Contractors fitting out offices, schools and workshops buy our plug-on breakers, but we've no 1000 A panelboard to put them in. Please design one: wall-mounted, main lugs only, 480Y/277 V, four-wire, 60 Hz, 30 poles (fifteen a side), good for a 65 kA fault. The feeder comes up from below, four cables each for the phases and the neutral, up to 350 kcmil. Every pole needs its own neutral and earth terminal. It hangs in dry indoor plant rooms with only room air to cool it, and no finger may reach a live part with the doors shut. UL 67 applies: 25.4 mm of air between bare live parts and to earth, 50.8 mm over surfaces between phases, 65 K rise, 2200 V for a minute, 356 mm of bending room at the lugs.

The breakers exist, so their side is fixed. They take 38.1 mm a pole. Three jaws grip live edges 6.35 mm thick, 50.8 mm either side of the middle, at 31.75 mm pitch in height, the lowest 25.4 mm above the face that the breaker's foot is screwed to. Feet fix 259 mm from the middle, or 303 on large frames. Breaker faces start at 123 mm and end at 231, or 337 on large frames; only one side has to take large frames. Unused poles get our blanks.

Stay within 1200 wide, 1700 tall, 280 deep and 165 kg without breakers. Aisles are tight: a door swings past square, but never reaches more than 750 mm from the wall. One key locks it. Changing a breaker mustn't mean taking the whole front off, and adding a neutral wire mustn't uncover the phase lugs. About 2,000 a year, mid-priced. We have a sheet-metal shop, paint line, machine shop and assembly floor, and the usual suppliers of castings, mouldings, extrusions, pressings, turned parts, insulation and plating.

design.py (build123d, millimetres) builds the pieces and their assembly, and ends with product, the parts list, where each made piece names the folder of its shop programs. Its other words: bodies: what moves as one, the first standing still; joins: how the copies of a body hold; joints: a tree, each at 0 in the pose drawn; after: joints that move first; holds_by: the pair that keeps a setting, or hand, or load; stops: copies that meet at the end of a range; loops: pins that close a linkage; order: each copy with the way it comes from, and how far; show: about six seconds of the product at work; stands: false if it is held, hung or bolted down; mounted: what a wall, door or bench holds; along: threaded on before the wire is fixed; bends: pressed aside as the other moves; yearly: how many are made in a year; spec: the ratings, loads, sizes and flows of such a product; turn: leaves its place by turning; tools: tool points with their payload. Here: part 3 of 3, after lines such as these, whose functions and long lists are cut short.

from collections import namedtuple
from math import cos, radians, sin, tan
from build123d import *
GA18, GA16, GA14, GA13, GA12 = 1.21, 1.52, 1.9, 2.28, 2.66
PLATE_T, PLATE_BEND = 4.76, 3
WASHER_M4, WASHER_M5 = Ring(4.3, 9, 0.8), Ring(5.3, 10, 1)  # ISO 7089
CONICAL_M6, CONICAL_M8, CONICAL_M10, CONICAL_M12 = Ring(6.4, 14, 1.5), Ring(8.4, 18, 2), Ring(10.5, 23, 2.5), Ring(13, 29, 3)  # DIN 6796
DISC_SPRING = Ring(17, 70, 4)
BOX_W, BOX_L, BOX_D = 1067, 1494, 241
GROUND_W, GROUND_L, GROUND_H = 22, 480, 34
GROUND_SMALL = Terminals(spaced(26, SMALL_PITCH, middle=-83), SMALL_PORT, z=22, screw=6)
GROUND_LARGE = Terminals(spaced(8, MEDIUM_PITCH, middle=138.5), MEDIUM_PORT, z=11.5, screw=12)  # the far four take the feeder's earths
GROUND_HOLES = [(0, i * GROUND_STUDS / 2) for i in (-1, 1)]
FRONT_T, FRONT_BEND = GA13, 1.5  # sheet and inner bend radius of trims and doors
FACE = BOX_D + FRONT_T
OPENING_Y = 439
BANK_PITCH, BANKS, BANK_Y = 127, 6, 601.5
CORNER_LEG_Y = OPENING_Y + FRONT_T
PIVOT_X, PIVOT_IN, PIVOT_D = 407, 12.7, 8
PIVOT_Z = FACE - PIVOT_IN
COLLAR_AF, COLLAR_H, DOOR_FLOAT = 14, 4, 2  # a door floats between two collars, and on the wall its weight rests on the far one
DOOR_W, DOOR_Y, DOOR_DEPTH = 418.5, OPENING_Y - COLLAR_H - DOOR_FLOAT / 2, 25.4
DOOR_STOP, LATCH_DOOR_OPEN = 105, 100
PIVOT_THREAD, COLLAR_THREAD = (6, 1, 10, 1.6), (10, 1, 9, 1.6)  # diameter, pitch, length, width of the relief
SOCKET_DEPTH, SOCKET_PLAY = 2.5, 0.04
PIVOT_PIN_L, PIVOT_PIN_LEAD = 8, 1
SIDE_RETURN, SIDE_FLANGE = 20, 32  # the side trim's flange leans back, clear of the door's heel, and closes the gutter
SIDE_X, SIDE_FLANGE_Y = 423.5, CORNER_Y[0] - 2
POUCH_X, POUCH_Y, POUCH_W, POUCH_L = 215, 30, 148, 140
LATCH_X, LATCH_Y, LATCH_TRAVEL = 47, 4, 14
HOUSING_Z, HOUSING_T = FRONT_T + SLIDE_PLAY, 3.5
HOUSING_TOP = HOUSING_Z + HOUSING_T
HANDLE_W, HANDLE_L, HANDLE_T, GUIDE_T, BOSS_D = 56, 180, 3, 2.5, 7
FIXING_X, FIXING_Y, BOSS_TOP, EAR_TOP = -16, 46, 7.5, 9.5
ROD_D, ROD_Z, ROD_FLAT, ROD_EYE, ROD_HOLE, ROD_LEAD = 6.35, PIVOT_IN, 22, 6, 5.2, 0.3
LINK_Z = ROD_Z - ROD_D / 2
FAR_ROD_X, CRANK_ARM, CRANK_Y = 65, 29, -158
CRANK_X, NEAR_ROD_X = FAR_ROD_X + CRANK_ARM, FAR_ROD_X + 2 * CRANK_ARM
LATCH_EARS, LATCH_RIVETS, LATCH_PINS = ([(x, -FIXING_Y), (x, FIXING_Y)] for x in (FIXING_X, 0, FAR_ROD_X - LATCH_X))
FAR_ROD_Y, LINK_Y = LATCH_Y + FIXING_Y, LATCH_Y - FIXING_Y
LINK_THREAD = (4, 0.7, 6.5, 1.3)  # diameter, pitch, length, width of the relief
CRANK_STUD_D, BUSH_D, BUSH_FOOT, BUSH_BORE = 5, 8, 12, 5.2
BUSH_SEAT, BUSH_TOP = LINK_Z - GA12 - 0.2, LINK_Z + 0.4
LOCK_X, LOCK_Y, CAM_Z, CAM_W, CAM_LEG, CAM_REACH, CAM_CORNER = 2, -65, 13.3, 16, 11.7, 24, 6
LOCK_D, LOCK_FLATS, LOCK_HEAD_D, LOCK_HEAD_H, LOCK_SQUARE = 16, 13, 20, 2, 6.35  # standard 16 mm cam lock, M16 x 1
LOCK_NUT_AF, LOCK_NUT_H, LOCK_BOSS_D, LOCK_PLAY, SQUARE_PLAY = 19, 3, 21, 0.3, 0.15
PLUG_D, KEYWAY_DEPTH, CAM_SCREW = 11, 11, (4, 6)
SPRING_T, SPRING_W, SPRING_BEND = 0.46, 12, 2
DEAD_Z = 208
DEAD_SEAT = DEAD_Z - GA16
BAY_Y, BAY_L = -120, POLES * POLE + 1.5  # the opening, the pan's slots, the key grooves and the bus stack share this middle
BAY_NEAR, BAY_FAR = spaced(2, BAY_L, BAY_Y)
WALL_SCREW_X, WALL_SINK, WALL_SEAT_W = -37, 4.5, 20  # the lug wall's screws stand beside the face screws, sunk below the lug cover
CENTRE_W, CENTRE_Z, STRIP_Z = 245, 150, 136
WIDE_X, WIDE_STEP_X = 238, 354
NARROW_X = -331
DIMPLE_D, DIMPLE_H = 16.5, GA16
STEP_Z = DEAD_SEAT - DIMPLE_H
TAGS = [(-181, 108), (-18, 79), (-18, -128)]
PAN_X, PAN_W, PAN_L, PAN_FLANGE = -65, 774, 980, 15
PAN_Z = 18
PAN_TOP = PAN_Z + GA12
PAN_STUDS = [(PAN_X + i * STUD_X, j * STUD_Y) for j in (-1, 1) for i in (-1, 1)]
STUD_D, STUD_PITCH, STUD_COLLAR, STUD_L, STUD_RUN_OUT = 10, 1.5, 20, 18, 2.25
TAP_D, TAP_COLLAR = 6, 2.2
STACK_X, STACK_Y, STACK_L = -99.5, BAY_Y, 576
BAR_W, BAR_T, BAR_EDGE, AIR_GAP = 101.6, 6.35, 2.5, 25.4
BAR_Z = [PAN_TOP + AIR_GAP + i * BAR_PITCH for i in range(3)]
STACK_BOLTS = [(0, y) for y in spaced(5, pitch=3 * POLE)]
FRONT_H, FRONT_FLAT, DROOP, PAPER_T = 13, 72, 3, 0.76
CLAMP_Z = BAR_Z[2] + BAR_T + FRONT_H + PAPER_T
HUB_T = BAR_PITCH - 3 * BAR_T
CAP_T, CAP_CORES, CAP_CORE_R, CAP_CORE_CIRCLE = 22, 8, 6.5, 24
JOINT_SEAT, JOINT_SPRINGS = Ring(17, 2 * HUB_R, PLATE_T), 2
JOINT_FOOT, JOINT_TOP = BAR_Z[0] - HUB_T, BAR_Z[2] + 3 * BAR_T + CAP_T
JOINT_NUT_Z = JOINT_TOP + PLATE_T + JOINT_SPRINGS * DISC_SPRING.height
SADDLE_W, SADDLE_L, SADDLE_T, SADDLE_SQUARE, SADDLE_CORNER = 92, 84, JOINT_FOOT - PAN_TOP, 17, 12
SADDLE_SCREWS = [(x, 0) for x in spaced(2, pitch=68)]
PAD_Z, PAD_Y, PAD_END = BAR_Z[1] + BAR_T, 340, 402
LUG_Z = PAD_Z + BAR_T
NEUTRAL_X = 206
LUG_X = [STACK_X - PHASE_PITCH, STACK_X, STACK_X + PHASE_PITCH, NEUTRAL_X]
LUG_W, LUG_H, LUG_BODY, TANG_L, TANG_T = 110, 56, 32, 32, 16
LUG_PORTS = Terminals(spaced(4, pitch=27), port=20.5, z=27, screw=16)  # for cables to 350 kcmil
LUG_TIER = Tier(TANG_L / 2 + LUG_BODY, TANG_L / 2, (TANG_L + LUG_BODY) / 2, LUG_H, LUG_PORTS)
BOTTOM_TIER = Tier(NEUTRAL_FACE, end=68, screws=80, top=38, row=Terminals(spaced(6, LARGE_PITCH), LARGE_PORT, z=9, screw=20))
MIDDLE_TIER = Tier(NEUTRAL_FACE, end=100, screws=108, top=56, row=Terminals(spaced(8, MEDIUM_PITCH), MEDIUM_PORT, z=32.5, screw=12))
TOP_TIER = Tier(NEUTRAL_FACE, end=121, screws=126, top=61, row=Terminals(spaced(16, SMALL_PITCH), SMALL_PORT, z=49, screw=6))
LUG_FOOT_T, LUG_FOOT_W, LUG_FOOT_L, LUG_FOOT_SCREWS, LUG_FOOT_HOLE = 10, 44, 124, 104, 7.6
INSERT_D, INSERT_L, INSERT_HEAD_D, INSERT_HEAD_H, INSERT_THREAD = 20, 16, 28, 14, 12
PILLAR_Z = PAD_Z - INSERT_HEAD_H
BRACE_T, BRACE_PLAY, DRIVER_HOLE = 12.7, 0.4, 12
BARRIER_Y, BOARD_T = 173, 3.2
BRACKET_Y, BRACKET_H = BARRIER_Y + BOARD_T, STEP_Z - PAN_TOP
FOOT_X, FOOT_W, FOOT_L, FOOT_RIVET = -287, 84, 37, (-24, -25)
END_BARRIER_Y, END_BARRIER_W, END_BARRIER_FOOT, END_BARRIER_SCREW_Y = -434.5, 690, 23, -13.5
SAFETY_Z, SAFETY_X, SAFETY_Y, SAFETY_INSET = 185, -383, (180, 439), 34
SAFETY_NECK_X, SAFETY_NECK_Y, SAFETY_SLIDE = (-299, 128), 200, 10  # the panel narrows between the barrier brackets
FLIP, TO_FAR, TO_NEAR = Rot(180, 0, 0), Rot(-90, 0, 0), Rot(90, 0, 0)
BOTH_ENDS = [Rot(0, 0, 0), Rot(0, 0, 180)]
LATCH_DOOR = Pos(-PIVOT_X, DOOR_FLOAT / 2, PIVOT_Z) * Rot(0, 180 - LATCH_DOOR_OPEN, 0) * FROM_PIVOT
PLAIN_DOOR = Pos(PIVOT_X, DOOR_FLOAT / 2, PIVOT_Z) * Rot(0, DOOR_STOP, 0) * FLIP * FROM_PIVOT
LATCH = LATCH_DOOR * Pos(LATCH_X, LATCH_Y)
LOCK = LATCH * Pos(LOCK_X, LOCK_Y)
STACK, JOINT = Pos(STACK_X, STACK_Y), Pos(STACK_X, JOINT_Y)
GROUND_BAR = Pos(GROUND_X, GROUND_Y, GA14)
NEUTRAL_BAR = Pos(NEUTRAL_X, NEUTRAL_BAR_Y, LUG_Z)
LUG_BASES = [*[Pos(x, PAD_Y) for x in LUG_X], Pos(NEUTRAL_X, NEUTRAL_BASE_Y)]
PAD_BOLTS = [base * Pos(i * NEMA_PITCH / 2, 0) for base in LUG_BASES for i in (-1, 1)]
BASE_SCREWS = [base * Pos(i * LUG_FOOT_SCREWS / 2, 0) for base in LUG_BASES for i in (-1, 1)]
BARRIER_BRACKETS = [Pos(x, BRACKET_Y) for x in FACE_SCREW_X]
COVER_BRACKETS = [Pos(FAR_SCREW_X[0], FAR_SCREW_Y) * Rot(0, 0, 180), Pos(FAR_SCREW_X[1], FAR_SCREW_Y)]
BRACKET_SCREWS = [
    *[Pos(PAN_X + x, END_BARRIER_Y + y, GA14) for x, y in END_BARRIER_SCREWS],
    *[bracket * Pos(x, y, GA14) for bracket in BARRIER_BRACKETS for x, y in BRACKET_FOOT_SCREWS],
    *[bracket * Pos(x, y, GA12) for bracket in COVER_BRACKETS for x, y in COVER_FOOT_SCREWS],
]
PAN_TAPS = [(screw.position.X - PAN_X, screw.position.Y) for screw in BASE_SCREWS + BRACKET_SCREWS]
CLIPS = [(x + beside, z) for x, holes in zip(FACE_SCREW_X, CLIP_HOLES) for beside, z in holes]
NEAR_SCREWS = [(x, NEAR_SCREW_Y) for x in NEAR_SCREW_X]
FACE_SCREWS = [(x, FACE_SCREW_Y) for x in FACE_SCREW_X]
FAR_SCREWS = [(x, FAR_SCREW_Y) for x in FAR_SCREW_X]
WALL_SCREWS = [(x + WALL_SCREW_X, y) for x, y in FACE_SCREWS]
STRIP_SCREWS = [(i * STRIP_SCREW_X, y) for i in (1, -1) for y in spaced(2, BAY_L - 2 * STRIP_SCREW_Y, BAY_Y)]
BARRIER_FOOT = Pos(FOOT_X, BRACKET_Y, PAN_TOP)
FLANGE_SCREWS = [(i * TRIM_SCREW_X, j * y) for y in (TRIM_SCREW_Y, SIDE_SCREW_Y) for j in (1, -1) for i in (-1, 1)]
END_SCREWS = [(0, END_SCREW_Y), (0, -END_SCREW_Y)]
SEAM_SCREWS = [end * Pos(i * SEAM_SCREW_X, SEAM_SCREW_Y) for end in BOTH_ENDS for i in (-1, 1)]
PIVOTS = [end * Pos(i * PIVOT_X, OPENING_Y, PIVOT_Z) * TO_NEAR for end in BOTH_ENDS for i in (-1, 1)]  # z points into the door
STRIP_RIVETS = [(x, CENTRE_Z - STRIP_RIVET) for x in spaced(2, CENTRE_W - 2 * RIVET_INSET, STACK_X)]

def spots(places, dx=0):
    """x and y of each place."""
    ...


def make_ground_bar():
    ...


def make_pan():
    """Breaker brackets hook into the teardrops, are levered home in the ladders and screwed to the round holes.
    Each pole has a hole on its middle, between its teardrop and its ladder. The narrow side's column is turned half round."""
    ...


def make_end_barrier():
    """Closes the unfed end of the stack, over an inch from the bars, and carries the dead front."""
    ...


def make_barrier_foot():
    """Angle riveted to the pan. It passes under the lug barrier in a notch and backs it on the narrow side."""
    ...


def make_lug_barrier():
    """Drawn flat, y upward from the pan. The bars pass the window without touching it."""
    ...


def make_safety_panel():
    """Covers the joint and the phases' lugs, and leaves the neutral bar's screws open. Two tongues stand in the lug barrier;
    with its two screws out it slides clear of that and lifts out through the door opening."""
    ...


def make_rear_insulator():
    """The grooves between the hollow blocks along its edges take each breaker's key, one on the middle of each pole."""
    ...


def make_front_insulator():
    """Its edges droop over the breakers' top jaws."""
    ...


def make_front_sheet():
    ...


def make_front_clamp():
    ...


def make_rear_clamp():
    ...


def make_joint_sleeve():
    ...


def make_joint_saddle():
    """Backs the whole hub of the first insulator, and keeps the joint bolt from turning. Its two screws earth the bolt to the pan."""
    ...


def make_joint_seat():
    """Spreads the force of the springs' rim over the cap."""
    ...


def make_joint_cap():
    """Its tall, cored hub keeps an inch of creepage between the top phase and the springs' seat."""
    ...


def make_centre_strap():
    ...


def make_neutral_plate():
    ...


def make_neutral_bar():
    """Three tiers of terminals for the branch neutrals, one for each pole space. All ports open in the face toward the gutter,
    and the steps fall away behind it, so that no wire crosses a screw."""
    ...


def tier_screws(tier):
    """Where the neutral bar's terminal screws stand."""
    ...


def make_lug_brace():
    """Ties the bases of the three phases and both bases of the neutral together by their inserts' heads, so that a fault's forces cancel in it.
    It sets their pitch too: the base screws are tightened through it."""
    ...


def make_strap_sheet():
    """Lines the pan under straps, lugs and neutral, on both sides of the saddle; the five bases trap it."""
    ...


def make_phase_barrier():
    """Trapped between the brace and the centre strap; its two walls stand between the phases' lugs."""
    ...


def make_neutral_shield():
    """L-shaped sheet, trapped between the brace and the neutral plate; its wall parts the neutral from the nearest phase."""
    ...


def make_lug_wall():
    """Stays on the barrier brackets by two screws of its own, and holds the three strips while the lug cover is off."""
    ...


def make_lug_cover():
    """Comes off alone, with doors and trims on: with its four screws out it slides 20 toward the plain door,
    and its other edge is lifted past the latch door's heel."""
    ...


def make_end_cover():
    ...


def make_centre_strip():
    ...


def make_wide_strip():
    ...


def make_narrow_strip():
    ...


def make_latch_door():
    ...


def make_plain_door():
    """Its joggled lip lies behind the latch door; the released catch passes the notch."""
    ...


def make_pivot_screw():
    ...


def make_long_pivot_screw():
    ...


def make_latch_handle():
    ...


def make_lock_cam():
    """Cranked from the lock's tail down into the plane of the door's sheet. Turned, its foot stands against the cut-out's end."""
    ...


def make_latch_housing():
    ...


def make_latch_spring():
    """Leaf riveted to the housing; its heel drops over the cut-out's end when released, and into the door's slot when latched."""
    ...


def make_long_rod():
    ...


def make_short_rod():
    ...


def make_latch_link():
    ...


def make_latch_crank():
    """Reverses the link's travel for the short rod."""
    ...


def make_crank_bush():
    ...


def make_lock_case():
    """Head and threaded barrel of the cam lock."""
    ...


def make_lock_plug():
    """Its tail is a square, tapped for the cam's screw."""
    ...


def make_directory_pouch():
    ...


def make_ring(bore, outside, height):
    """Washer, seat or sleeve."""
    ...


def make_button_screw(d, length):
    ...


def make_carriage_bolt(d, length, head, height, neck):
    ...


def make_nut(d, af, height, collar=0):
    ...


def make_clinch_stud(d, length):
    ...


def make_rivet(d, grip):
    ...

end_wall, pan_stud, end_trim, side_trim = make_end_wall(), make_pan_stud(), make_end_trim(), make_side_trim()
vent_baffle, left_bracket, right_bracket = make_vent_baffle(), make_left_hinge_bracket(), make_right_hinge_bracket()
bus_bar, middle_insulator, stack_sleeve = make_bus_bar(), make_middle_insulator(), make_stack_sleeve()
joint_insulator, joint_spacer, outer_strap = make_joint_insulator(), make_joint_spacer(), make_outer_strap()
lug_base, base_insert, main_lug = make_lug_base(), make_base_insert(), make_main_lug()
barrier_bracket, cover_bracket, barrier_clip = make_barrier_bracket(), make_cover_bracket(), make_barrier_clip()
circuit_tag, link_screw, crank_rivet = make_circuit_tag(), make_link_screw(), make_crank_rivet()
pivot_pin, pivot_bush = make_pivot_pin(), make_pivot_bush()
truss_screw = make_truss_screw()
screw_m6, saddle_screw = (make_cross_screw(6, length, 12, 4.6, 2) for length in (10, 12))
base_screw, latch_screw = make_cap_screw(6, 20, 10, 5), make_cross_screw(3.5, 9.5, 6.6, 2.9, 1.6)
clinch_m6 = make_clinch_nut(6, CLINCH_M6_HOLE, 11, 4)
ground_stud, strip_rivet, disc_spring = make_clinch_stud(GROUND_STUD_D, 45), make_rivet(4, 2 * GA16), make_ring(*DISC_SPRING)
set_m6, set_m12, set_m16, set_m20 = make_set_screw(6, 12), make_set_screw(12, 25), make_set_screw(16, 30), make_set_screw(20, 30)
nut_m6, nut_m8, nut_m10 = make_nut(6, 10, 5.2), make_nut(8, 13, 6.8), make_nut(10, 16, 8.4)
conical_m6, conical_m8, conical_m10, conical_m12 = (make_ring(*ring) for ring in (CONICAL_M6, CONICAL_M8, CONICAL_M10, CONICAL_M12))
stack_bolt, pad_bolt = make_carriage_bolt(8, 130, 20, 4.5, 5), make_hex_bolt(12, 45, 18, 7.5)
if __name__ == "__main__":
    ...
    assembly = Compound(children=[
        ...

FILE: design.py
        *[Pos(x, y) * pan_stud for x, y in PAN_STUDS],  # Pan stud
        *[Pos(x, y, BOX_D - GA14) * FLIP * clinch_m6 for x, y in FLANGE_SCREWS + END_SCREWS],  # Box nut
        *[GROUND_BAR * Pos(x, y, -GA14) * ground_stud for x, y in GROUND_HOLES],  # Earth stud
        GROUND_BAR * make_ground_bar(),  # Ground bar-1
        *[GROUND_BAR * Pos(x, y, GROUND_H) * conical_m6 for x, y in GROUND_HOLES],  # Earth washer
        *[GROUND_BAR * Pos(x, y, GROUND_H + CONICAL_M6.height) * nut_m6 for x, y in GROUND_HOLES],  # Earth nut
        *[GROUND_BAR * Pos(0, y, GROUND_H) * set_m6 for y in GROUND_SMALL.places],  # Small terminal screw
        *[GROUND_BAR * Pos(0, y, GROUND_H) * set_m12 for y in GROUND_LARGE.places],  # Ground terminal screw

        Pos(PAN_X, 0, PAN_TOP) * make_pan(),  # Pan-1
        *[Pos(x, y, PAN_TOP) * conical_m10 for x, y in PAN_STUDS],  # Pan washer
        *[Pos(x, y, PAN_TOP + CONICAL_M10.height) * nut_m10 for x, y in PAN_STUDS],  # Pan nut
        BARRIER_FOOT * make_barrier_foot(),  # Barrier foot-1
        BARRIER_FOOT * Pos(*FOOT_RIVET, GA16) * make_rivet(5, GA16 + GA12),  # Foot rivet-1

        STACK * Pos(0, 0, PAN_Z) * FLIP * make_rear_clamp(),  # Rear clamp-1
        *[STACK * Pos(x, y, PAN_Z - GA12) * FLIP * stack_bolt for x, y in STACK_BOLTS],  # Stack bolt
        *[STACK * Pos(x, y, PAN_TOP) * stack_sleeve for x, y in STACK_BOLTS],  # Stack sleeve
        STACK * Pos(0, 0, PAN_TOP) * make_rear_insulator(),  # Rear insulator-1
        *[STACK * Pos(0, 0, z) * bus_bar for z in BAR_Z],  # Bus bar
        *[STACK * Pos(0, 0, z + BAR_T) * middle_insulator for z in BAR_Z[:2]],  # Middle insulator
        STACK * Pos(0, 0, BAR_Z[2] + BAR_T) * make_front_insulator(),  # Front insulator-1
        STACK * Pos(0, 0, CLAMP_Z - PAPER_T) * make_front_sheet(),  # Front sheet-1
        STACK * Pos(0, 0, CLAMP_Z) * make_front_clamp(),  # Front clamp-1
        *[STACK * Pos(x, y, CLAMP_Z + GA12) * conical_m8 for x, y in STACK_BOLTS],  # Stack washer
        *[STACK * Pos(x, y, CLAMP_Z + GA12 + CONICAL_M8.height) * nut_m8 for x, y in STACK_BOLTS],  # Stack nut

        JOINT * Pos(0, 0, PAN_TOP) * make_joint_saddle(),  # Joint saddle-1
        *[JOINT * Pos(x, y, PAN_Z) * FLIP * conical_m6 for x, y in SADDLE_SCREWS],  # Saddle washer
        *[JOINT * Pos(x, y, PAN_Z - CONICAL_M6.height) * FLIP * saddle_screw for x, y in SADDLE_SCREWS],  # Saddle screw
        JOINT * Pos(0, 0, PAN_TOP) * FLIP * make_carriage_bolt(16, 160, 38, 8.5, 4.6),  # Joint bolt-1
        JOINT * Pos(0, 0, JOINT_FOOT) * make_joint_sleeve(),  # Joint sleeve-1
        *[JOINT * Pos(0, 0, z - HUB_T) * joint_insulator for z in BAR_Z],  # Joint insulator
        JOINT * Pos(0, 0, BAR_Z[0] + 2 * BAR_T) * Rot(0, 180, 0) * outer_strap,  # Outer strap-1
        JOINT * Pos(0, 0, PAD_Z) * make_centre_strap(),  # Centre strap-1
        JOINT * Pos(0, 0, BAR_Z[2] + BAR_T) * outer_strap,  # Outer strap-2
        *[JOINT * Pos(0, 0, z + 2 * BAR_T) * joint_spacer for z in BAR_Z],  # Joint spacer
        JOINT * Pos(0, 0, JOINT_TOP - CAP_T) * make_joint_cap(),  # Joint cap-1
        JOINT * Pos(0, 0, JOINT_TOP) * make_joint_seat(),  # Joint seat-1
        *[JOINT * Pos(0, 0, JOINT_TOP + PLATE_T + i * DISC_SPRING.height) * disc_spring for i in range(JOINT_SPRINGS)],  # Joint washer
        JOINT * Pos(0, 0, JOINT_NUT_Z) * make_nut(16, 24, 14.8),  # Joint nut-1
        Pos(STACK_X, PAD_Y, PAN_TOP) * make_strap_sheet(),  # Strap sheet-1
        *[base * Pos(0, 0, PILLAR_Z) * lug_base for base in LUG_BASES],  # Lug base
        *[bolt * Pos(0, 0, PILLAR_Z) * base_insert for bolt in PAD_BOLTS],  # Base insert
        *[screw * Pos(0, 0, PAN_TOP + PAPER_T + LUG_FOOT_T) * conical_m6 for screw in BASE_SCREWS],  # Base washer
        *[screw * Pos(0, 0, PAN_TOP + PAPER_T + LUG_FOOT_T + CONICAL_M6.height) * base_screw for screw in BASE_SCREWS],  # Base screw
        Pos(STACK_X, PAD_Y, PILLAR_Z + BRACE_T) * make_lug_brace(),  # Lug brace-1
        Pos(STACK_X, PAD_Y, PILLAR_Z + BRACE_T) * make_phase_barrier(),  # Phase barrier-1
        Pos(NEUTRAL_X, PAD_Y, PILLAR_Z + BRACE_T) * make_neutral_shield(),  # Neutral shield-1
        Pos(NEUTRAL_X, PAD_Y, PAD_Z) * make_neutral_plate(),  # Neutral plate-1
        *[Pos(x, PAD_Y, LUG_Z) * main_lug for x in LUG_X],  # Main lug
        *[Pos(x + port, PAD_Y + LUG_TIER.screws, LUG_Z + LUG_H) * set_m16 for x in LUG_X for port in LUG_PORTS.places],  # Lug screw

        NEUTRAL_BAR * make_neutral_bar(),  # Neutral bar-1
        *[place * set_m20 for place in tier_screws(BOTTOM_TIER)],  # Large terminal screw
        *[place * set_m12 for place in tier_screws(MIDDLE_TIER)],  # Neutral terminal screw
        *[place * set_m6 for place in tier_screws(TOP_TIER)],  # Small terminal screw
        *[bolt * Pos(0, 0, LUG_Z + TANG_T) * conical_m12 for bolt in PAD_BOLTS],  # Pad washer
        *[bolt * Pos(0, 0, LUG_Z + TANG_T + CONICAL_M12.height) * pad_bolt for bolt in PAD_BOLTS],  # Pad bolt

        Pos(PAN_X, END_BARRIER_Y, PAN_TOP) * make_end_barrier(),  # End barrier-1
        *[bracket * Pos(0, 0, PAN_TOP) * barrier_bracket for bracket in BARRIER_BRACKETS],  # Barrier bracket
        *[bracket * Pos(0, 0, PAN_TOP) * cover_bracket for bracket in COVER_BRACKETS],  # Cover bracket
        *[screw * Pos(0, 0, PAN_TOP) * screw_m6 for screw in BRACKET_SCREWS],  # Bracket screw
        *[Pos(x, y, PAN_TOP + BRACKET_H - GA14) * FLIP * clinch_m6 for x, y in NEAR_SCREWS + FACE_SCREWS],  # Bracket nut
        *[bracket * Pos(-SAFETY_INSET, 0, SAFETY_Z - GA12) * FLIP * clinch_m6 for bracket in COVER_BRACKETS],  # Bracket nut
        *[bracket * Pos(0, 0, DEAD_SEAT - GA12) * FLIP * clinch_m6 for bracket in COVER_BRACKETS],  # Bracket nut
        *[Pos(x, y, STEP_Z - WALL_SINK - GA14) * FLIP * clinch_m6 for x, y in WALL_SCREWS],  # Bracket nut
        Pos(PAN_X, BARRIER_Y, PAN_TOP) * TO_NEAR * make_lug_barrier(),  # Lug barrier-1
        *[Pos(x, BARRIER_Y, z) * TO_NEAR * barrier_clip for x, z in CLIPS],  # Barrier clip
        Pos(0, 0, SAFETY_Z + BOARD_T) * make_safety_panel(),  # Safety panel-1
        *[bracket * Pos(-SAFETY_INSET, 0, SAFETY_Z + BOARD_T) * truss_screw for bracket in COVER_BRACKETS],  # Panel screw

        Pos(0, BAY_FAR, DEAD_Z) * make_lug_cover(),  # Lug cover-1
        Pos(0, BAY_FAR, DEAD_SEAT) * make_lug_wall(),  # Lug wall-1
        *[Pos(x, y, DEAD_SEAT - WALL_SINK) * truss_screw for x, y in WALL_SCREWS],  # Lug wall screw
        Pos(0, BAY_NEAR, DEAD_Z) * make_end_cover(),  # End cover-1
        Pos(STACK_X, BAY_Y, CENTRE_Z) * make_centre_strip(),  # Centre strip-1
        Pos(WIDE_X, BAY_Y, STRIP_Z) * make_wide_strip(),  # Wide strip-1
        Pos(NARROW_X, BAY_Y, STRIP_Z) * Rot(0, 0, 180) * make_narrow_strip(),  # Narrow strip-1
        *[Pos(x, y + GA16, z) * TO_FAR * strip_rivet for y in (BAY_FAR, BAY_NEAR) for x, z in STRIP_RIVETS],  # Strip rivet
        *[Pos(x, y, STEP_Z - GA16) * FLIP * clinch_m6 for x, y in STRIP_SCREWS],  # Strip nut
        *[Pos(x, y, DEAD_Z - DIMPLE_H) * truss_screw for x, y in STRIP_SCREWS],  # Strip screw
        *[Pos(x, y, CENTRE_Z) * circuit_tag for x, y in TAGS],  # Circuit tag
        *[Pos(x, y, DEAD_Z - DIMPLE_H) * truss_screw for x, y in NEAR_SCREWS + FACE_SCREWS],  # Cover screw
        *[Pos(x, y, DEAD_Z) * truss_screw for x, y in FAR_SCREWS],  # Cover screw

        *[end * Pos(0, OPENING_Y, FACE) * end_trim for end in BOTH_ENDS],  # End trim
        *[end * Pos(0, BANK_Y, BOX_D) * vent_baffle for end in BOTH_ENDS],  # Vent baffle
        *[end * Pos(0, 0, BOX_D) * left_bracket for end in BOTH_ENDS],  # Left hinge bracket
        *[end * Pos(0, 0, BOX_D) * right_bracket for end in BOTH_ENDS],  # Right hinge bracket
        *[screw * Pos(0, 0, BOX_D - PLATE_T) * FLIP * clinch_m6 for screw in SEAM_SCREWS],  # Seam nut
        *[end * Pos(SIDE_X, 0, FACE) * side_trim for end in BOTH_ENDS],  # Side trim
        *[Pos(x, y, FACE) * truss_screw for x, y in END_SCREWS + FLANGE_SCREWS + spots(SEAM_SCREWS)],  # Trim screw
        *[pivot * pivot_bush for pivot in PIVOTS[:2]],  # Pivot bush
        PIVOTS[0] * Pos(0, 0, COLLAR_H - SOCKET_DEPTH) * make_long_pivot_screw(),  # Long pivot screw-1
        PIVOTS[1] * Pos(0, 0, COLLAR_H - SOCKET_DEPTH) * make_pivot_screw(),  # Pivot screw-1
        *[pivot * pivot_pin for pivot in PIVOTS[2:]],  # Pivot pin

        PLAIN_DOOR * make_plain_door(),  # Plain door-1
        LATCH_DOOR * make_latch_door(),  # Latch door-1
        LATCH_DOOR * Pos(POUCH_X, POUCH_Y, FRONT_T) * make_directory_pouch(),  # Directory pouch-1
        LATCH_DOOR * Pos(CRANK_X, CRANK_Y) * make_clinch_stud(CRANK_STUD_D, 20),  # Crank stud-1
        LATCH_DOOR * Pos(CRANK_X, CRANK_Y, FRONT_T) * make_crank_bush(),  # Crank bush-1
        LATCH_DOOR * Pos(CRANK_X, CRANK_Y, LINK_Z) * make_latch_crank(),  # Latch crank-1
        LATCH_DOOR * Pos(CRANK_X, CRANK_Y, BUSH_TOP) * make_ring(*WASHER_M5),  # Crank washer-1
        LATCH_DOOR * Pos(CRANK_X, CRANK_Y, BUSH_TOP + WASHER_M5.height) * make_nut(5, 8, 4.7, 1.5),  # Crank nut-1
        LATCH * make_latch_handle(),  # Latch handle-1
        LATCH * make_latch_housing(),  # Latch housing-1
        *[LATCH * Pos(x, y, EAR_TOP) * latch_screw for x, y in LATCH_EARS],  # Latch screw
        LATCH * Pos(0, FIXING_Y, HOUSING_TOP) * make_latch_spring(),  # Latch spring-1
        LATCH * Pos(0, FIXING_Y, HOUSING_TOP + SPRING_T) * make_rivet(3, HOUSING_T + SPRING_T),  # Leaf rivet-1
        LOCK * make_lock_case(),  # Lock case-1
        LOCK * make_lock_plug(),  # Lock plug-1
        LOCK * Pos(0, 0, HOUSING_Z) * make_nut(LOCK_D, LOCK_NUT_AF, LOCK_NUT_H),  # Lock nut-1
        LOCK * make_lock_cam(),  # Lock cam-1
        LOCK * Pos(0, 0, CAM_Z + FRONT_T) * make_ring(*WASHER_M4),  # Cam washer-1
        LOCK * Pos(0, 0, CAM_Z + FRONT_T + WASHER_M4.height) * make_button_screw(*CAM_SCREW),  # Cam screw-1
        LATCH_DOOR * Pos(FAR_ROD_X, FAR_ROD_Y, LINK_Z) * make_long_rod(),  # Long rod-1
        LATCH_DOOR * Pos(FAR_ROD_X, LINK_Y, LINK_Z) * make_latch_link(),  # Latch link-1
        LATCH_DOOR * Pos(NEAR_ROD_X, CRANK_Y, LINK_Z) * Rot(0, 0, 180) * make_short_rod(),  # Short rod-1
        *[LATCH * Pos(x, y, LINK_Z) * link_screw for x, y in LATCH_PINS],  # Link screw
        *[LATCH_DOOR * Pos(x, CRANK_Y, LINK_Z) * crank_rivet for x in (FAR_ROD_X, NEAR_ROD_X)],  # Crank rivet
    ])


# The product

GREY, RED, ZINC, TIN = "#8a9296 paint", "#8f3034 plastic", "zinc steel", "tin"
CAM_LOCK = "wafer cam lock M16 x 1, 16 long, quarter turn, square tail"
ABOVE, BELOW, FAR, NEAR = Vector(0, 0, 1), Vector(0, 0, -1), Vector(0, 1, 0), Vector(0, -1, 0)
INWARD = Plane(LATCH_DOOR).z_dir
ON_END_TRIM = ["Left hinge bracket", "Right hinge bracket", "Vent baffle"]
HINGE_BRACKETS = [f"{part}-{i}" for i in (1, 2) for part in ON_END_TRIM[:2]]


def on_door(x, y, z):
    return (LATCH_DOOR * Pos(x, y, z)).position


def copies(name, last, first=1):
    return [f"{name}-{i}" for i in range(first, last + 1)]


def made(material, finish, *names, **more):
    return {name: {"folder": name.lower().replace(" ", "_"), "material": material, "finish": finish, **more} for name in names}


def bought(what, *names, **more):
    return {name: {"bought": what, "finish": ZINC, **more} for name in names}


def thread(d, pitch, start, end, points=((0, 0),), male=False):
    return [{"male": male, "d": d, "pitch": pitch, "from": [x, y, start], "to": [x, y, end]} for x, y in points]


def shoulder_thread(d, pitch, length, relief):
    return thread(d, pitch, -relief, -length, male=True)


def pivot_thread(x):
    (d, pitch), y, z = COLLAR_THREAD[:2], CORNER_LEG_Y, PIVOT_Z - BOX_D
    return [{"male": False, "d": d, "pitch": pitch, "from": [x, y, z], "to": [x, y + PLATE_T, z]}]


def put(what, way=ABOVE, travel=250):
    return {"put": [what] if isinstance(what, str) else what, "from": way, "travel": travel}


def hang(door, place):
    """A door is slid onto its pin with the far end raised, and then lowered beside the bush."""
    frame, tilt = Plane(place), 2.5
    hole, axis = (place * Pos(PIVOT_X, 0, PIVOT_IN)).position + NEAR * DOOR_Y, frame.x_dir.cross(FAR)
    return {"put": [door], "turn": {"at": hole, "axis": axis, "angle": tilt}, "path": [FAR * PIVOT_PIN_L, frame.x_dir * -100]}


def tuck(cover):
    """The cover is lowered on a slant, tucked under the plain door's heel, and drawn back as its other edge comes down."""
    centre, tilt, under = (430, 0, -1000), 4.5, 112.5
    return {"put": [cover], "turn": {"at": centre, "axis": FAR, "angle": tilt}, "path": [Vector(-under, 0, 0).rotate(Axis.Y, tilt), ABOVE * 450]}


def phase(n, strap):
    """One layer of the stack and the joint."""
    return [put(f"Joint insulator-{n}"), put(f"Bus bar-{n}"), put(strap), put(f"Joint spacer-{n}")]


product = {
    "name": "Plug-on distribution panelboard, 1000 A",
    "yearly": 2000,
    "pieces": {
        **made("galvanised steel DX51D", ZINC, "Box tray", "End wall", "End barrier", "Barrier bracket", "Barrier foot",
               "Cover bracket", "Front clamp", "Rear clamp"),
        **made("mild steel S235", ZINC, "Joint saddle", threads=thread(TAP_D, 1, 0, SADDLE_T, SADDLE_SCREWS)),
        **made("mild steel S235", ZINC, "Joint seat"),
        **made("steel DC01", ZINC, "Lock cam"),
        **made("galvanised steel DX51D", ZINC, "Pan", threads=thread(TAP_D, 1, 0, -GA12 - TAP_COLLAR, PAN_TAPS)),
        # The seats of screws, rivets and pivots are masked from the powder, so that each cover, trim and door is earthed by what carries it
        **made("steel DC01", GREY, "End trim", "Vent baffle", "Side trim", "Latch door", "Plain door",
               "Latch link", "Latch crank", "Lug cover", "Lug wall", "End cover", "Centre strip", "Wide strip", "Narrow strip"),
        **made("steel DC01", GREY, "Left hinge bracket", threads=pivot_thread(-PIVOT_X)),
        **made("steel DC01", GREY, "Right hinge bracket", threads=pivot_thread(PIVOT_X)),
        **made("cold-heading steel C10C", ZINC, "Pan stud", threads=thread(STUD_D, STUD_PITCH, PAN_Z + STUD_L, PAN_Z + STUD_RUN_OUT, male=True), set=True),
        **made("free-cutting steel 11SMnPb30", ZINC, "Pivot screw", "Long pivot screw", threads=shoulder_thread(*PIVOT_THREAD)),
        **made("free-cutting steel 11SMnPb30", ZINC, "Pivot pin", threads=shoulder_thread(*COLLAR_THREAD)),
        **made("free-cutting steel 11SMnPb30", ZINC, "Pivot bush",
               threads=shoulder_thread(*COLLAR_THREAD) + thread(*PIVOT_THREAD[:2], COLLAR_H - SOCKET_DEPTH, -COLLAR_THREAD[2])),
        **made("free-cutting steel 11SMnPb30", ZINC, "Link screw", threads=shoulder_thread(*LINK_THREAD)),
        **made("cold-heading steel C10C", ZINC, "Crank rivet", set=True),
        **made("free-cutting steel 11SMnPb30", ZINC, "Crank bush"),
        **made("mild steel S235", ZINC, "Long rod", "Short rod"),
        **made("zinc", "chrome", "Latch handle"),
        **made("zinc", "zinc", "Latch housing", threads=thread(*LINK_THREAD[:2], LINK_Z, HOUSING_Z, LATCH_PINS)),
        **made("stainless spring steel 301", "stainless steel", "Latch spring", flexible=True),
        **made("copper ETP", TIN, "Bus bar", "Centre strap", "Outer strap", "Joint spacer", "Neutral plate"),
        **made("aluminium 6101-T6", TIN, "Main lug", "Neutral bar", "Ground bar"),
        **made("brass C360", "brass", "Base insert", threads=thread(INSERT_THREAD, 1.75, INSERT_HEAD_H, -INSERT_L)),
        **made("BMC", RED, "Rear insulator", "Middle insulator", "Front insulator", "Joint insulator", "Joint cap", "Lug base"),
        **made("GPO-3 laminate", RED, "Lug barrier", "Safety panel", "Lug brace"),
        **made("filament-wound GRP", "#b9b27a plastic", "Stack sleeve", "Joint sleeve"),
        **made("aramid paper", "#e4dcc0 plastic", "Front sheet", "Strap sheet", "Phase barrier", "Neutral shield"),
        **made("phenolic laminate", "black plastic", "Circuit tag"),
        **bought("CLINCH M6", "Box nut", "Bracket nut", "Seam nut", "Strip nut"),
        **bought("STUD M6x45", "Earth stud"),
        **bought("STUD M5x20", "Crank stud"),
        **bought("ISO7089 M5", "Crank washer"),
        **bought("ISO7089 M4", "Cam washer"),
        **bought("ISO7380 M4x6", "Cam screw"),
        **bought("ISO7040 M5", "Crank nut"),
        **bought("ISO4032 M6", "Earth nut"),
        **bought("ISO4032 M8", "Stack nut"),
        **bought("ISO4032 M10", "Pan nut"),
        **bought("ISO4032 M16", "Joint nut"),
        **bought("ISO4026 M6x12", "Small terminal screw"),
        **bought("ISO4026 M12x25", "Ground terminal screw", "Neutral terminal screw"),
        **bought("ISO4026 M16x30", "Lug screw"),
        **bought("ISO4026 M20x30", "Large terminal screw"),
        **bought("ISO4017 M12x45", "Pad bolt"),
        **bought("ISO7045 M6x10", "Bracket screw"),
        **bought("ISO7045 M6x12", "Saddle screw"),
        **bought("ISO4762 M6x20", "Base screw"),  # class 8.8
        **bought("TAPPING 3.5x9.5", "Latch screw"),
        **bought("RIVET 5x4.18", "Foot rivet"),
        **bought("RIVET 4x3.04", "Strip rivet"),
        **bought("RIVET 3x3.96", "Leaf rivet"),
        **bought("truss head screw M6x12, cross recess and slot", "Trim screw", "Cover screw", "Lug wall screw", "Panel screw", "Strip screw",
                 material="steel", threads=thread(6, 1, 0, -12, male=True)),
        **bought("carriage bolt DIN 603 M8x130, class 8.8", "Stack bolt", material="steel", threads=thread(8, 1.25, -102, -130, male=True)),
        **bought("short square neck bolt ISO 8678 M16x160, class 8.8", "Joint bolt", material="steel", threads=thread(16, 2, -116, -160, male=True)),
        **bought("conical washer DIN 6796 M6", "Earth washer", "Base washer", "Saddle washer", material="steel"),
        **bought("conical washer DIN 6796 M8", "Stack washer", material="steel"),
        **bought("conical washer DIN 6796 M10", "Pan washer", material="steel"),
        **bought("conical washer DIN 6796 M12", "Pad washer", material="steel"),
        **bought("conical washer 17 x 70 x 4", "Joint washer", material="steel"),  # a spring maker's size to order: dished 1.7, 25 kN when flat
        **bought("nylon push clip 6.4, head 20", "Barrier clip", material="PA6", finish="black plastic"),
        **bought("self-adhesive directory pouch 148 x 140", "Directory pouch", material="PVC", finish="clear"),
        **bought(CAM_LOCK, "Lock case", material="zinc", finish="nickel", threads=thread(LOCK_D, 1, -HANDLE_T, CAM_Z - LOCK_PLAY, male=True)),
        **bought(CAM_LOCK, "Lock plug", material="brass", finish="nickel", threads=thread(4, 0.7, CAM_Z + FRONT_T - LOCK_PLAY, CAM_Z - 5.5)),
        **bought("cam lock nut M16 x 1, 19 across flats", "Lock nut", material="steel", threads=thread(LOCK_D, 1, 0, LOCK_NUT_H)),
    },
    "bodies": {
        "cabinet": ["Box tray-1"],
        "plain door": ["Plain door-1"],
        "latch door": ["Latch door-1", "Directory pouch-1", "Crank stud-1", "Crank bush-1", "Crank washer-1", "Crank nut-1"],
        "slide": ["Latch handle-1", "Latch housing-1", *copies("Latch screw", 2), "Latch spring-1", "Leaf rivet-1",
                  "Lock case-1", "Lock nut-1", *copies("Link screw", 2)],
        "long rod": ["Long rod-1"],
        "link": ["Latch link-1"],
        "crank": ["Latch crank-1", *copies("Crank rivet", 2)],
        "short rod": ["Short rod-1"],
        "plug": ["Lock plug-1", "Lock cam-1", "Cam washer-1", "Cam screw-1"],
    },
    "joins": [
        *[[wall, "Box tray-1", "weld"] for wall in copies("End wall", 2)],  # spot welds
        *[[stud, "Box tray-1", "stake"] for stud in copies("Pan stud", 4)],
        *[[f"{part}-{i}", f"End trim-{i}", "weld"] for part in ON_END_TRIM for i in (1, 2)],  # stitch welds on the brackets, spot welds on the baffle
        *[[part, "Box tray-1", "press"] for part in copies("Box nut", 8) + copies("Earth stud", 2)],
        *[[f"Box nut-{i + 8}", f"End wall-{i}", "press"] for i in (1, 2)],
        *[[f"Bracket nut-{i}", "End barrier-1", "press"] for i in (1, 2)],
        *[[f"Bracket nut-{i + first}", f"Barrier bracket-{i}", "press"] for first in (2, 8) for i in (1, 2)],
        *[[f"Bracket nut-{i + first}", f"Cover bracket-{i}", "press"] for first in (4, 6) for i in (1, 2)],
        *[[f"Strip nut-{i + first}", strip, "press"] for first, strip in ((0, "Wide strip-1"), (2, "Narrow strip-1")) for i in (1, 2)],
        *[[f"Seam nut-{i}", bracket, "press"] for i, bracket in enumerate(HINGE_BRACKETS, 1)],
        ["Crank stud-1", "Latch door-1", "press"],
        *[[rivet, "Latch crank-1", "stake"] for rivet in copies("Crank rivet", 2)],
        *[[f"Lug base-{i // 2 + 1}", f"Base insert-{i + 1}", "overmould"] for i in range(10)],
        *[[f"Barrier clip-{i + 1}", f"Barrier bracket-{i // 2 + 1}", "snap"] for i in range(4)],
        *[[tag, "Centre strip-1", "glue"] for tag in copies("Circuit tag", 3)],
        ["Directory pouch-1", "Latch door-1", "glue"],
        *[[pivot, bracket, "glue"] for pivot, bracket in zip(copies("Pivot bush", 2) + copies("Pivot pin", 2), HINGE_BRACKETS)],
        ["Long pivot screw-1", "Pivot bush-1", "glue"], ["Pivot screw-1", "Pivot bush-2", "glue"],
        *[[screw, "Latch housing-1", "glue"] for screw in copies("Link screw", 2)],
    ],
    # 100 N on the edge of a door at its stop puts 1.4 kN on each pivot: about 160 MPa in the relief of a bush or a pin, of a yield of 440.
    "joints": [
        {"name": "plain door", "type": "hinge", "on": "cabinet", "moves": "plain door", "at": [PIVOT_X, 0, PIVOT_Z], "axis": FAR,
         "range": [-DOOR_STOP, 0], "holds_by": "hand"},
        {"name": "latch door", "type": "hinge", "on": "cabinet", "moves": "latch door", "at": [-PIVOT_X, 0, PIVOT_Z], "axis": NEAR,
         "range": [-LATCH_DOOR_OPEN, DOOR_STOP - LATCH_DOOR_OPEN], "holds_by": "posed"},
        {"name": "latch", "type": "slide", "on": "latch door", "moves": "slide", "at": on_door(LATCH_X, LATCH_Y, FRONT_T / 2), "axis": FAR,
         "range": [0, LATCH_TRAVEL], "holds_by": ["Latch spring-1", "Latch door-1"]},
        {"name": "long rod", "type": "hinge", "on": "slide", "moves": "long rod", "at": on_door(FAR_ROD_X, FAR_ROD_Y, LINK_Z), "axis": INWARD},
        {"name": "link", "type": "hinge", "on": "slide", "moves": "link", "at": on_door(FAR_ROD_X, LINK_Y, LINK_Z), "axis": INWARD},
        {"name": "crank", "type": "hinge", "on": "latch door", "moves": "crank", "at": on_door(CRANK_X, CRANK_Y, LINK_Z), "axis": INWARD},
        {"name": "short rod", "type": "hinge", "on": "crank", "moves": "short rod", "at": on_door(NEAR_ROD_X, CRANK_Y, LINK_Z), "axis": INWARD},
        {"name": "key", "type": "hinge", "on": "slide", "moves": "plug", "at": on_door(LATCH_X + LOCK_X, LATCH_Y + LOCK_Y, HOUSING_Z), "axis": INWARD,
         "range": [0, 90], "after": {"latch": LATCH_TRAVEL}, "holds_by": ["Lock case-1", "Lock plug-1"]},
    ],
    "loops": [
        {"between": ["link", "crank"], "at": on_door(FAR_ROD_X, CRANK_Y, LINK_Z), "axis": INWARD},
        {"between": ["long rod", "latch door"], "type": "slot", "along": FAR, "at": on_door(FAR_ROD_X, DOOR_Y - FRONT_T / 2, ROD_Z), "axis": INWARD},
        {"between": ["short rod", "latch door"], "type": "slot", "along": FAR, "at": on_door(NEAR_ROD_X, FRONT_T / 2 - DOOR_Y, ROD_Z), "axis": INWARD},
    ],
    "bends": [["Latch spring-1", "Latch door-1"]],
    "stops": [
        *[{"joint": "plain door", "at": 0, "between": ["Plain door-1", bracket]} for bracket in ("Right hinge bracket-1", "Left hinge bracket-2")],
        *[{"joint": "plain door", "at": -DOOR_STOP, "between": ["Plain door-1", trim]} for trim in copies("End trim", 2)],
        *[{"joint": "latch door", "at": DOOR_STOP - LATCH_DOOR_OPEN, "between": ["Latch door-1", bracket]}
          for bracket in ("Left hinge bracket-1", "Right hinge bracket-2")],
        *[{"joint": "latch door", "at": -LATCH_DOOR_OPEN, "between": ["Latch door-1", trim]} for trim in copies("End trim", 2)],
        {"joint": "latch", "at": 0, "between": ["Latch handle-1", "Latch door-1"]},
        {"joint": "latch", "at": LATCH_TRAVEL, "between": ["Latch handle-1", "Latch door-1"]},
    ],
    # Supply: one feeder from an upstream breaker, 480Y/277 V, 1000 A, four cables a pole, fitted on site.
    # Each phase runs lug, strap, joint, bus bar; the neutral runs lug, plate, neutral bar; the earth ends at the ground bar.
    # Bars and straps carry 1.6 A/mm2, and 2.0 beside the stack bolts. A 65 kA fault pulls about 7.5 kN on each stack bolt, whose proof load is 21 kN.
    # The joint's nut is tightened to 160 N m, which flattens its two nested springs: 50 kN, 10 MPa on each lap under the hubs. A fault takes off 16 kN at most.
    # The pad bolts are tightened to 70 N m: 29 kN, 70 MPa between the copper and an insert's head.
    # A fault pushes a phase's lug sideways with up to 6 kN, and the neutral's with 7.3; the feeder is lashed on site, 150 from the lugs.
    # From the lugs' mouths to the end wall is 357; UL 67 asks 356 for four 350 kcmil cables a terminal.
    # From the neutral bar's face to the side wall is 192; UL 67 asks 152 for one 500 kcmil cable that turns along the gutter.
    # The panel leaves the works with no cable in it, and its terminal screws run in flush; they are tightened on site.
    "order": [
        {"put": ["Box tray-1"]},
        put("End wall-1", FAR), put("End wall-2", NEAR), put(copies("Pan stud", 4)),
        *[{"put": [f"Box nut-{i + 1}"], "path": [BELOW * 20, Vector(-x, -y).normalized() * 100, ABOVE * 60]} for i, (x, y) in enumerate(FLANGE_SCREWS + END_SCREWS)],
        put(copies("Earth stud", 2), BELOW),
        put("Ground bar-1"), put(copies("Earth washer", 2)), put(copies("Earth nut", 2)),
        put(copies("Small terminal screw", 26) + copies("Ground terminal screw", 8)),

        *[{"group": f"base {i}", "steps": [{"put": copies("Base insert", 2 * i, 2 * i - 1)}, put(f"Lug base-{i}", BELOW)]} for i in range(1, 6)],
        {"group": "end barrier", "steps": [{"put": ["End barrier-1"]}, put(copies("Bracket nut", 2), BELOW, 20)]},
        *[{"group": f"barrier bracket {i}", "steps": [{"put": [f"Barrier bracket-{i}"]}, put([f"Bracket nut-{i + 2}", f"Bracket nut-{i + 8}"], BELOW, 20)]} for i in (1, 2)],
        *[{"group": f"cover bracket {i}", "steps": [{"put": [f"Cover bracket-{i}"]}, put([f"Bracket nut-{i + 4}", f"Bracket nut-{i + 6}"], BELOW, 30)]} for i in (1, 2)],
        {"group": "interior", "steps": [
            {"put": ["Pan-1"]}, put("Barrier foot-1"), put("Foot rivet-1"),
            put("Strap sheet-1"),
            *[put(f"@base {i}") for i in range(1, 6)], put(copies("Base washer", 10)), put(copies("Base screw", 10)),
            put("Lug brace-1"), put(["Phase barrier-1", "Neutral shield-1"]),
            put("Rear clamp-1", BELOW), put(copies("Stack bolt", 5), BELOW), put(copies("Stack sleeve", 5)), put("Rear insulator-1"),
            put("Joint saddle-1"), put(copies("Saddle washer", 2), BELOW), put(copies("Saddle screw", 2), BELOW), put("Joint bolt-1", BELOW), put("Joint sleeve-1"),
            *phase(1, "Outer strap-1"), put("Middle insulator-1"),
            *phase(2, "Centre strap-1"), put("Middle insulator-2"),
            *phase(3, "Outer strap-2"), put("Front insulator-1"),
            put("Front sheet-1"), put("Front clamp-1"), put(copies("Stack washer", 5)), put(copies("Stack nut", 5)),
            put("Joint cap-1"), put("Joint seat-1"), put("Joint washer-1"), put("Joint washer-2"), put("Joint nut-1"),
            put("Neutral plate-1"), put([*copies("Main lug", 4), "Neutral bar-1"]), put(copies("Pad washer", 10)), put(copies("Pad bolt", 10)),
            put(copies("Lug screw", 16) + copies("Large terminal screw", 6) + copies("Neutral terminal screw", 8) + copies("Small terminal screw", 42, 27)),
            put("@end barrier"), *[put(f"@{kind} bracket {i}") for kind in ("barrier", "cover") for i in (1, 2)], put(copies("Bracket screw", 12)),
            put("Lug barrier-1"), put(copies("Barrier clip", 4), NEAR, 30),
        ]},
        put("@interior"), put(copies("Pan washer", 4)), put(copies("Pan nut", 4)),

        *[{"group": strip.lower(), "steps": [{"put": [f"{strip}-1"]}, put(copies("Strip nut", n, n - 1), BELOW, 20)]} for strip, n in (("Wide strip", 2), ("Narrow strip", 4))],
        {"group": "dead front", "steps": [
            {"put": ["Lug wall-1"]},
            put("Centre strip-1", NEAR), put(copies("Strip rivet", 2), FAR, 20), put("@wide strip", NEAR), put("@narrow strip", NEAR),
            put("End cover-1", NEAR), put(copies("Strip rivet", 4, 3), NEAR, 20), put(copies("Strip screw", 4)), put(copies("Circuit tag", 3)),
        ]},
        put("@dead front"), put(copies("Cover screw", 2) + copies("Lug wall screw", 2)),

        *[{"group": f"end trim {i}", "steps": [
            {"put": [f"End trim-{i}"]},
            put([f"{part}-{i}" for part in ON_END_TRIM], BELOW), put(copies("Seam nut", 2 * i, 2 * i - 1), BELOW), put(copies(pivot, 2), way, 30),
        ]} for i, pivot, way in ((1, "Pivot bush", NEAR), (2, "Pivot pin", FAR))],
        put("@end trim 1"), put("@end trim 2"),
        *[{"put": [f"Side trim-{n}"], "path": [ABOVE * 3, ABOVE.rotate(Axis.Y, i * SIDE_RETURN) * 60]} for n, i in ((1, -1), (2, 1))],  # along the flange's lean
        put(copies("Trim screw", 14, 11)), put(copies("Trim screw", 10)),  # the seam screws first: they set the opening

        {"group": "handle", "steps": [
            {"put": ["Latch handle-1"]}, put(["Lock case-1", "Lock plug-1"], -INWARD, 40),
            *[put(part, INWARD, 40) for part in ("Lock nut-1", "Lock cam-1", "Cam washer-1", "Cam screw-1")],
        ]},
        {"group": "housing", "steps": [{"put": ["Latch housing-1"]}, put("Latch spring-1", INWARD, 40), put("Leaf rivet-1", INWARD, 40)]},
        {"group": "linkage", "steps": [
            {"put": ["Latch crank-1"]}, put(["Latch link-1", "Short rod-1"], INWARD, 40), put(copies("Crank rivet", 2), INWARD, 40),
        ]},
        {"group": "door with latch", "steps": [
            {"put": ["Latch door-1"]},
            put("Crank stud-1", -INWARD, 40), put("@handle", -INWARD, 40), put("@housing", INWARD, 40), put(copies("Latch screw", 2), INWARD, 40),
            put("Crank bush-1", INWARD, 40),
            {"put": ["@linkage"], "turn": {"at": on_door(NEAR_ROD_X, FRONT_T / 2 - DOOR_Y, ROD_Z), "axis": FAR.cross(INWARD), "angle": 4}, "path": [FAR * 8, INWARD * 40]},
            put("Crank washer-1", INWARD, 40), put("Crank nut-1", INWARD, 40),
            {"put": ["Long rod-1"], "turn": {"at": on_door(FAR_ROD_X, DOOR_Y - FRONT_T / 2, ROD_Z), "axis": INWARD, "angle": 4}, "path": [NEAR * 8, INWARD * 40]},
            put(copies("Link screw", 2), INWARD, 40), put("Directory pouch-1", INWARD, 40),
        ]},
        hang("Plain door-1", PLAIN_DOOR), hang("@door with latch", LATCH_DOOR), put(["Pivot screw-1", "Long pivot screw-1"], NEAR, 30),

        # The safety panel and the lug cover go on last, between the open doors, as they do on site
        {"put": ["Safety panel-1"], "path": [FAR * SAFETY_SLIDE, ABOVE * 26, NEAR * 25, ABOVE * 450]}, put(copies("Panel screw", 2)),
        tuck("Lug cover-1"), put(copies("Cover screw", 6, 3)),
    ],
    "show": [
        {"move": {"plain door": -DOOR_STOP}, "seconds": 1.2},
        {"move": {"latch door": -LATCH_DOOR_OPEN}, "seconds": 1.2},
        {"move": {"latch": LATCH_TRAVEL}, "seconds": 0.4},
        {"move": {"key": 90}, "seconds": 0.3},
        {"move": {"key": 0}, "seconds": 0.3},
        {"move": {"latch": 0}, "seconds": 0.4},
        {"move": {"latch door": 0}, "seconds": 1.1},
        {"move": {"plain door": 0}, "seconds": 1.1},
        {"move": {"latch": LATCH_TRAVEL}, "seconds": 0.5},
        {"move": {"latch": 0}, "seconds": 0.5},
    ],
    "stands": False, "mounted": ["Box tray-1"],  # bolted to a wall in service
    "spec": {
        "volts": 480, "amps": 1000, "hz": 60, "ka": 65, "watts_lost": 130, "cooling": "AN", "ip": 20,
        "size": [1067, 1499, None], "grams": 136000,
        "swap": {"pull": ABOVE, "grip": "Pan-1", "release": "Pan nut-1", "live": False, "tools": True},  # front, dead front and all four nuts come off first
        "mates": [["Centre strap-1", "NEMA pad 4"], ["Outer strap-1", "NEMA pad 4"], ["Outer strap-2", "NEMA pad 4"],
                  ["Neutral plate-1", "NEMA pad 4"], ["Main lug-1", "NEMA lug 2"]],
        "work": [{"drive": "latch", "by": "finger", "out": "crank", "travel": 28}],
    },
}
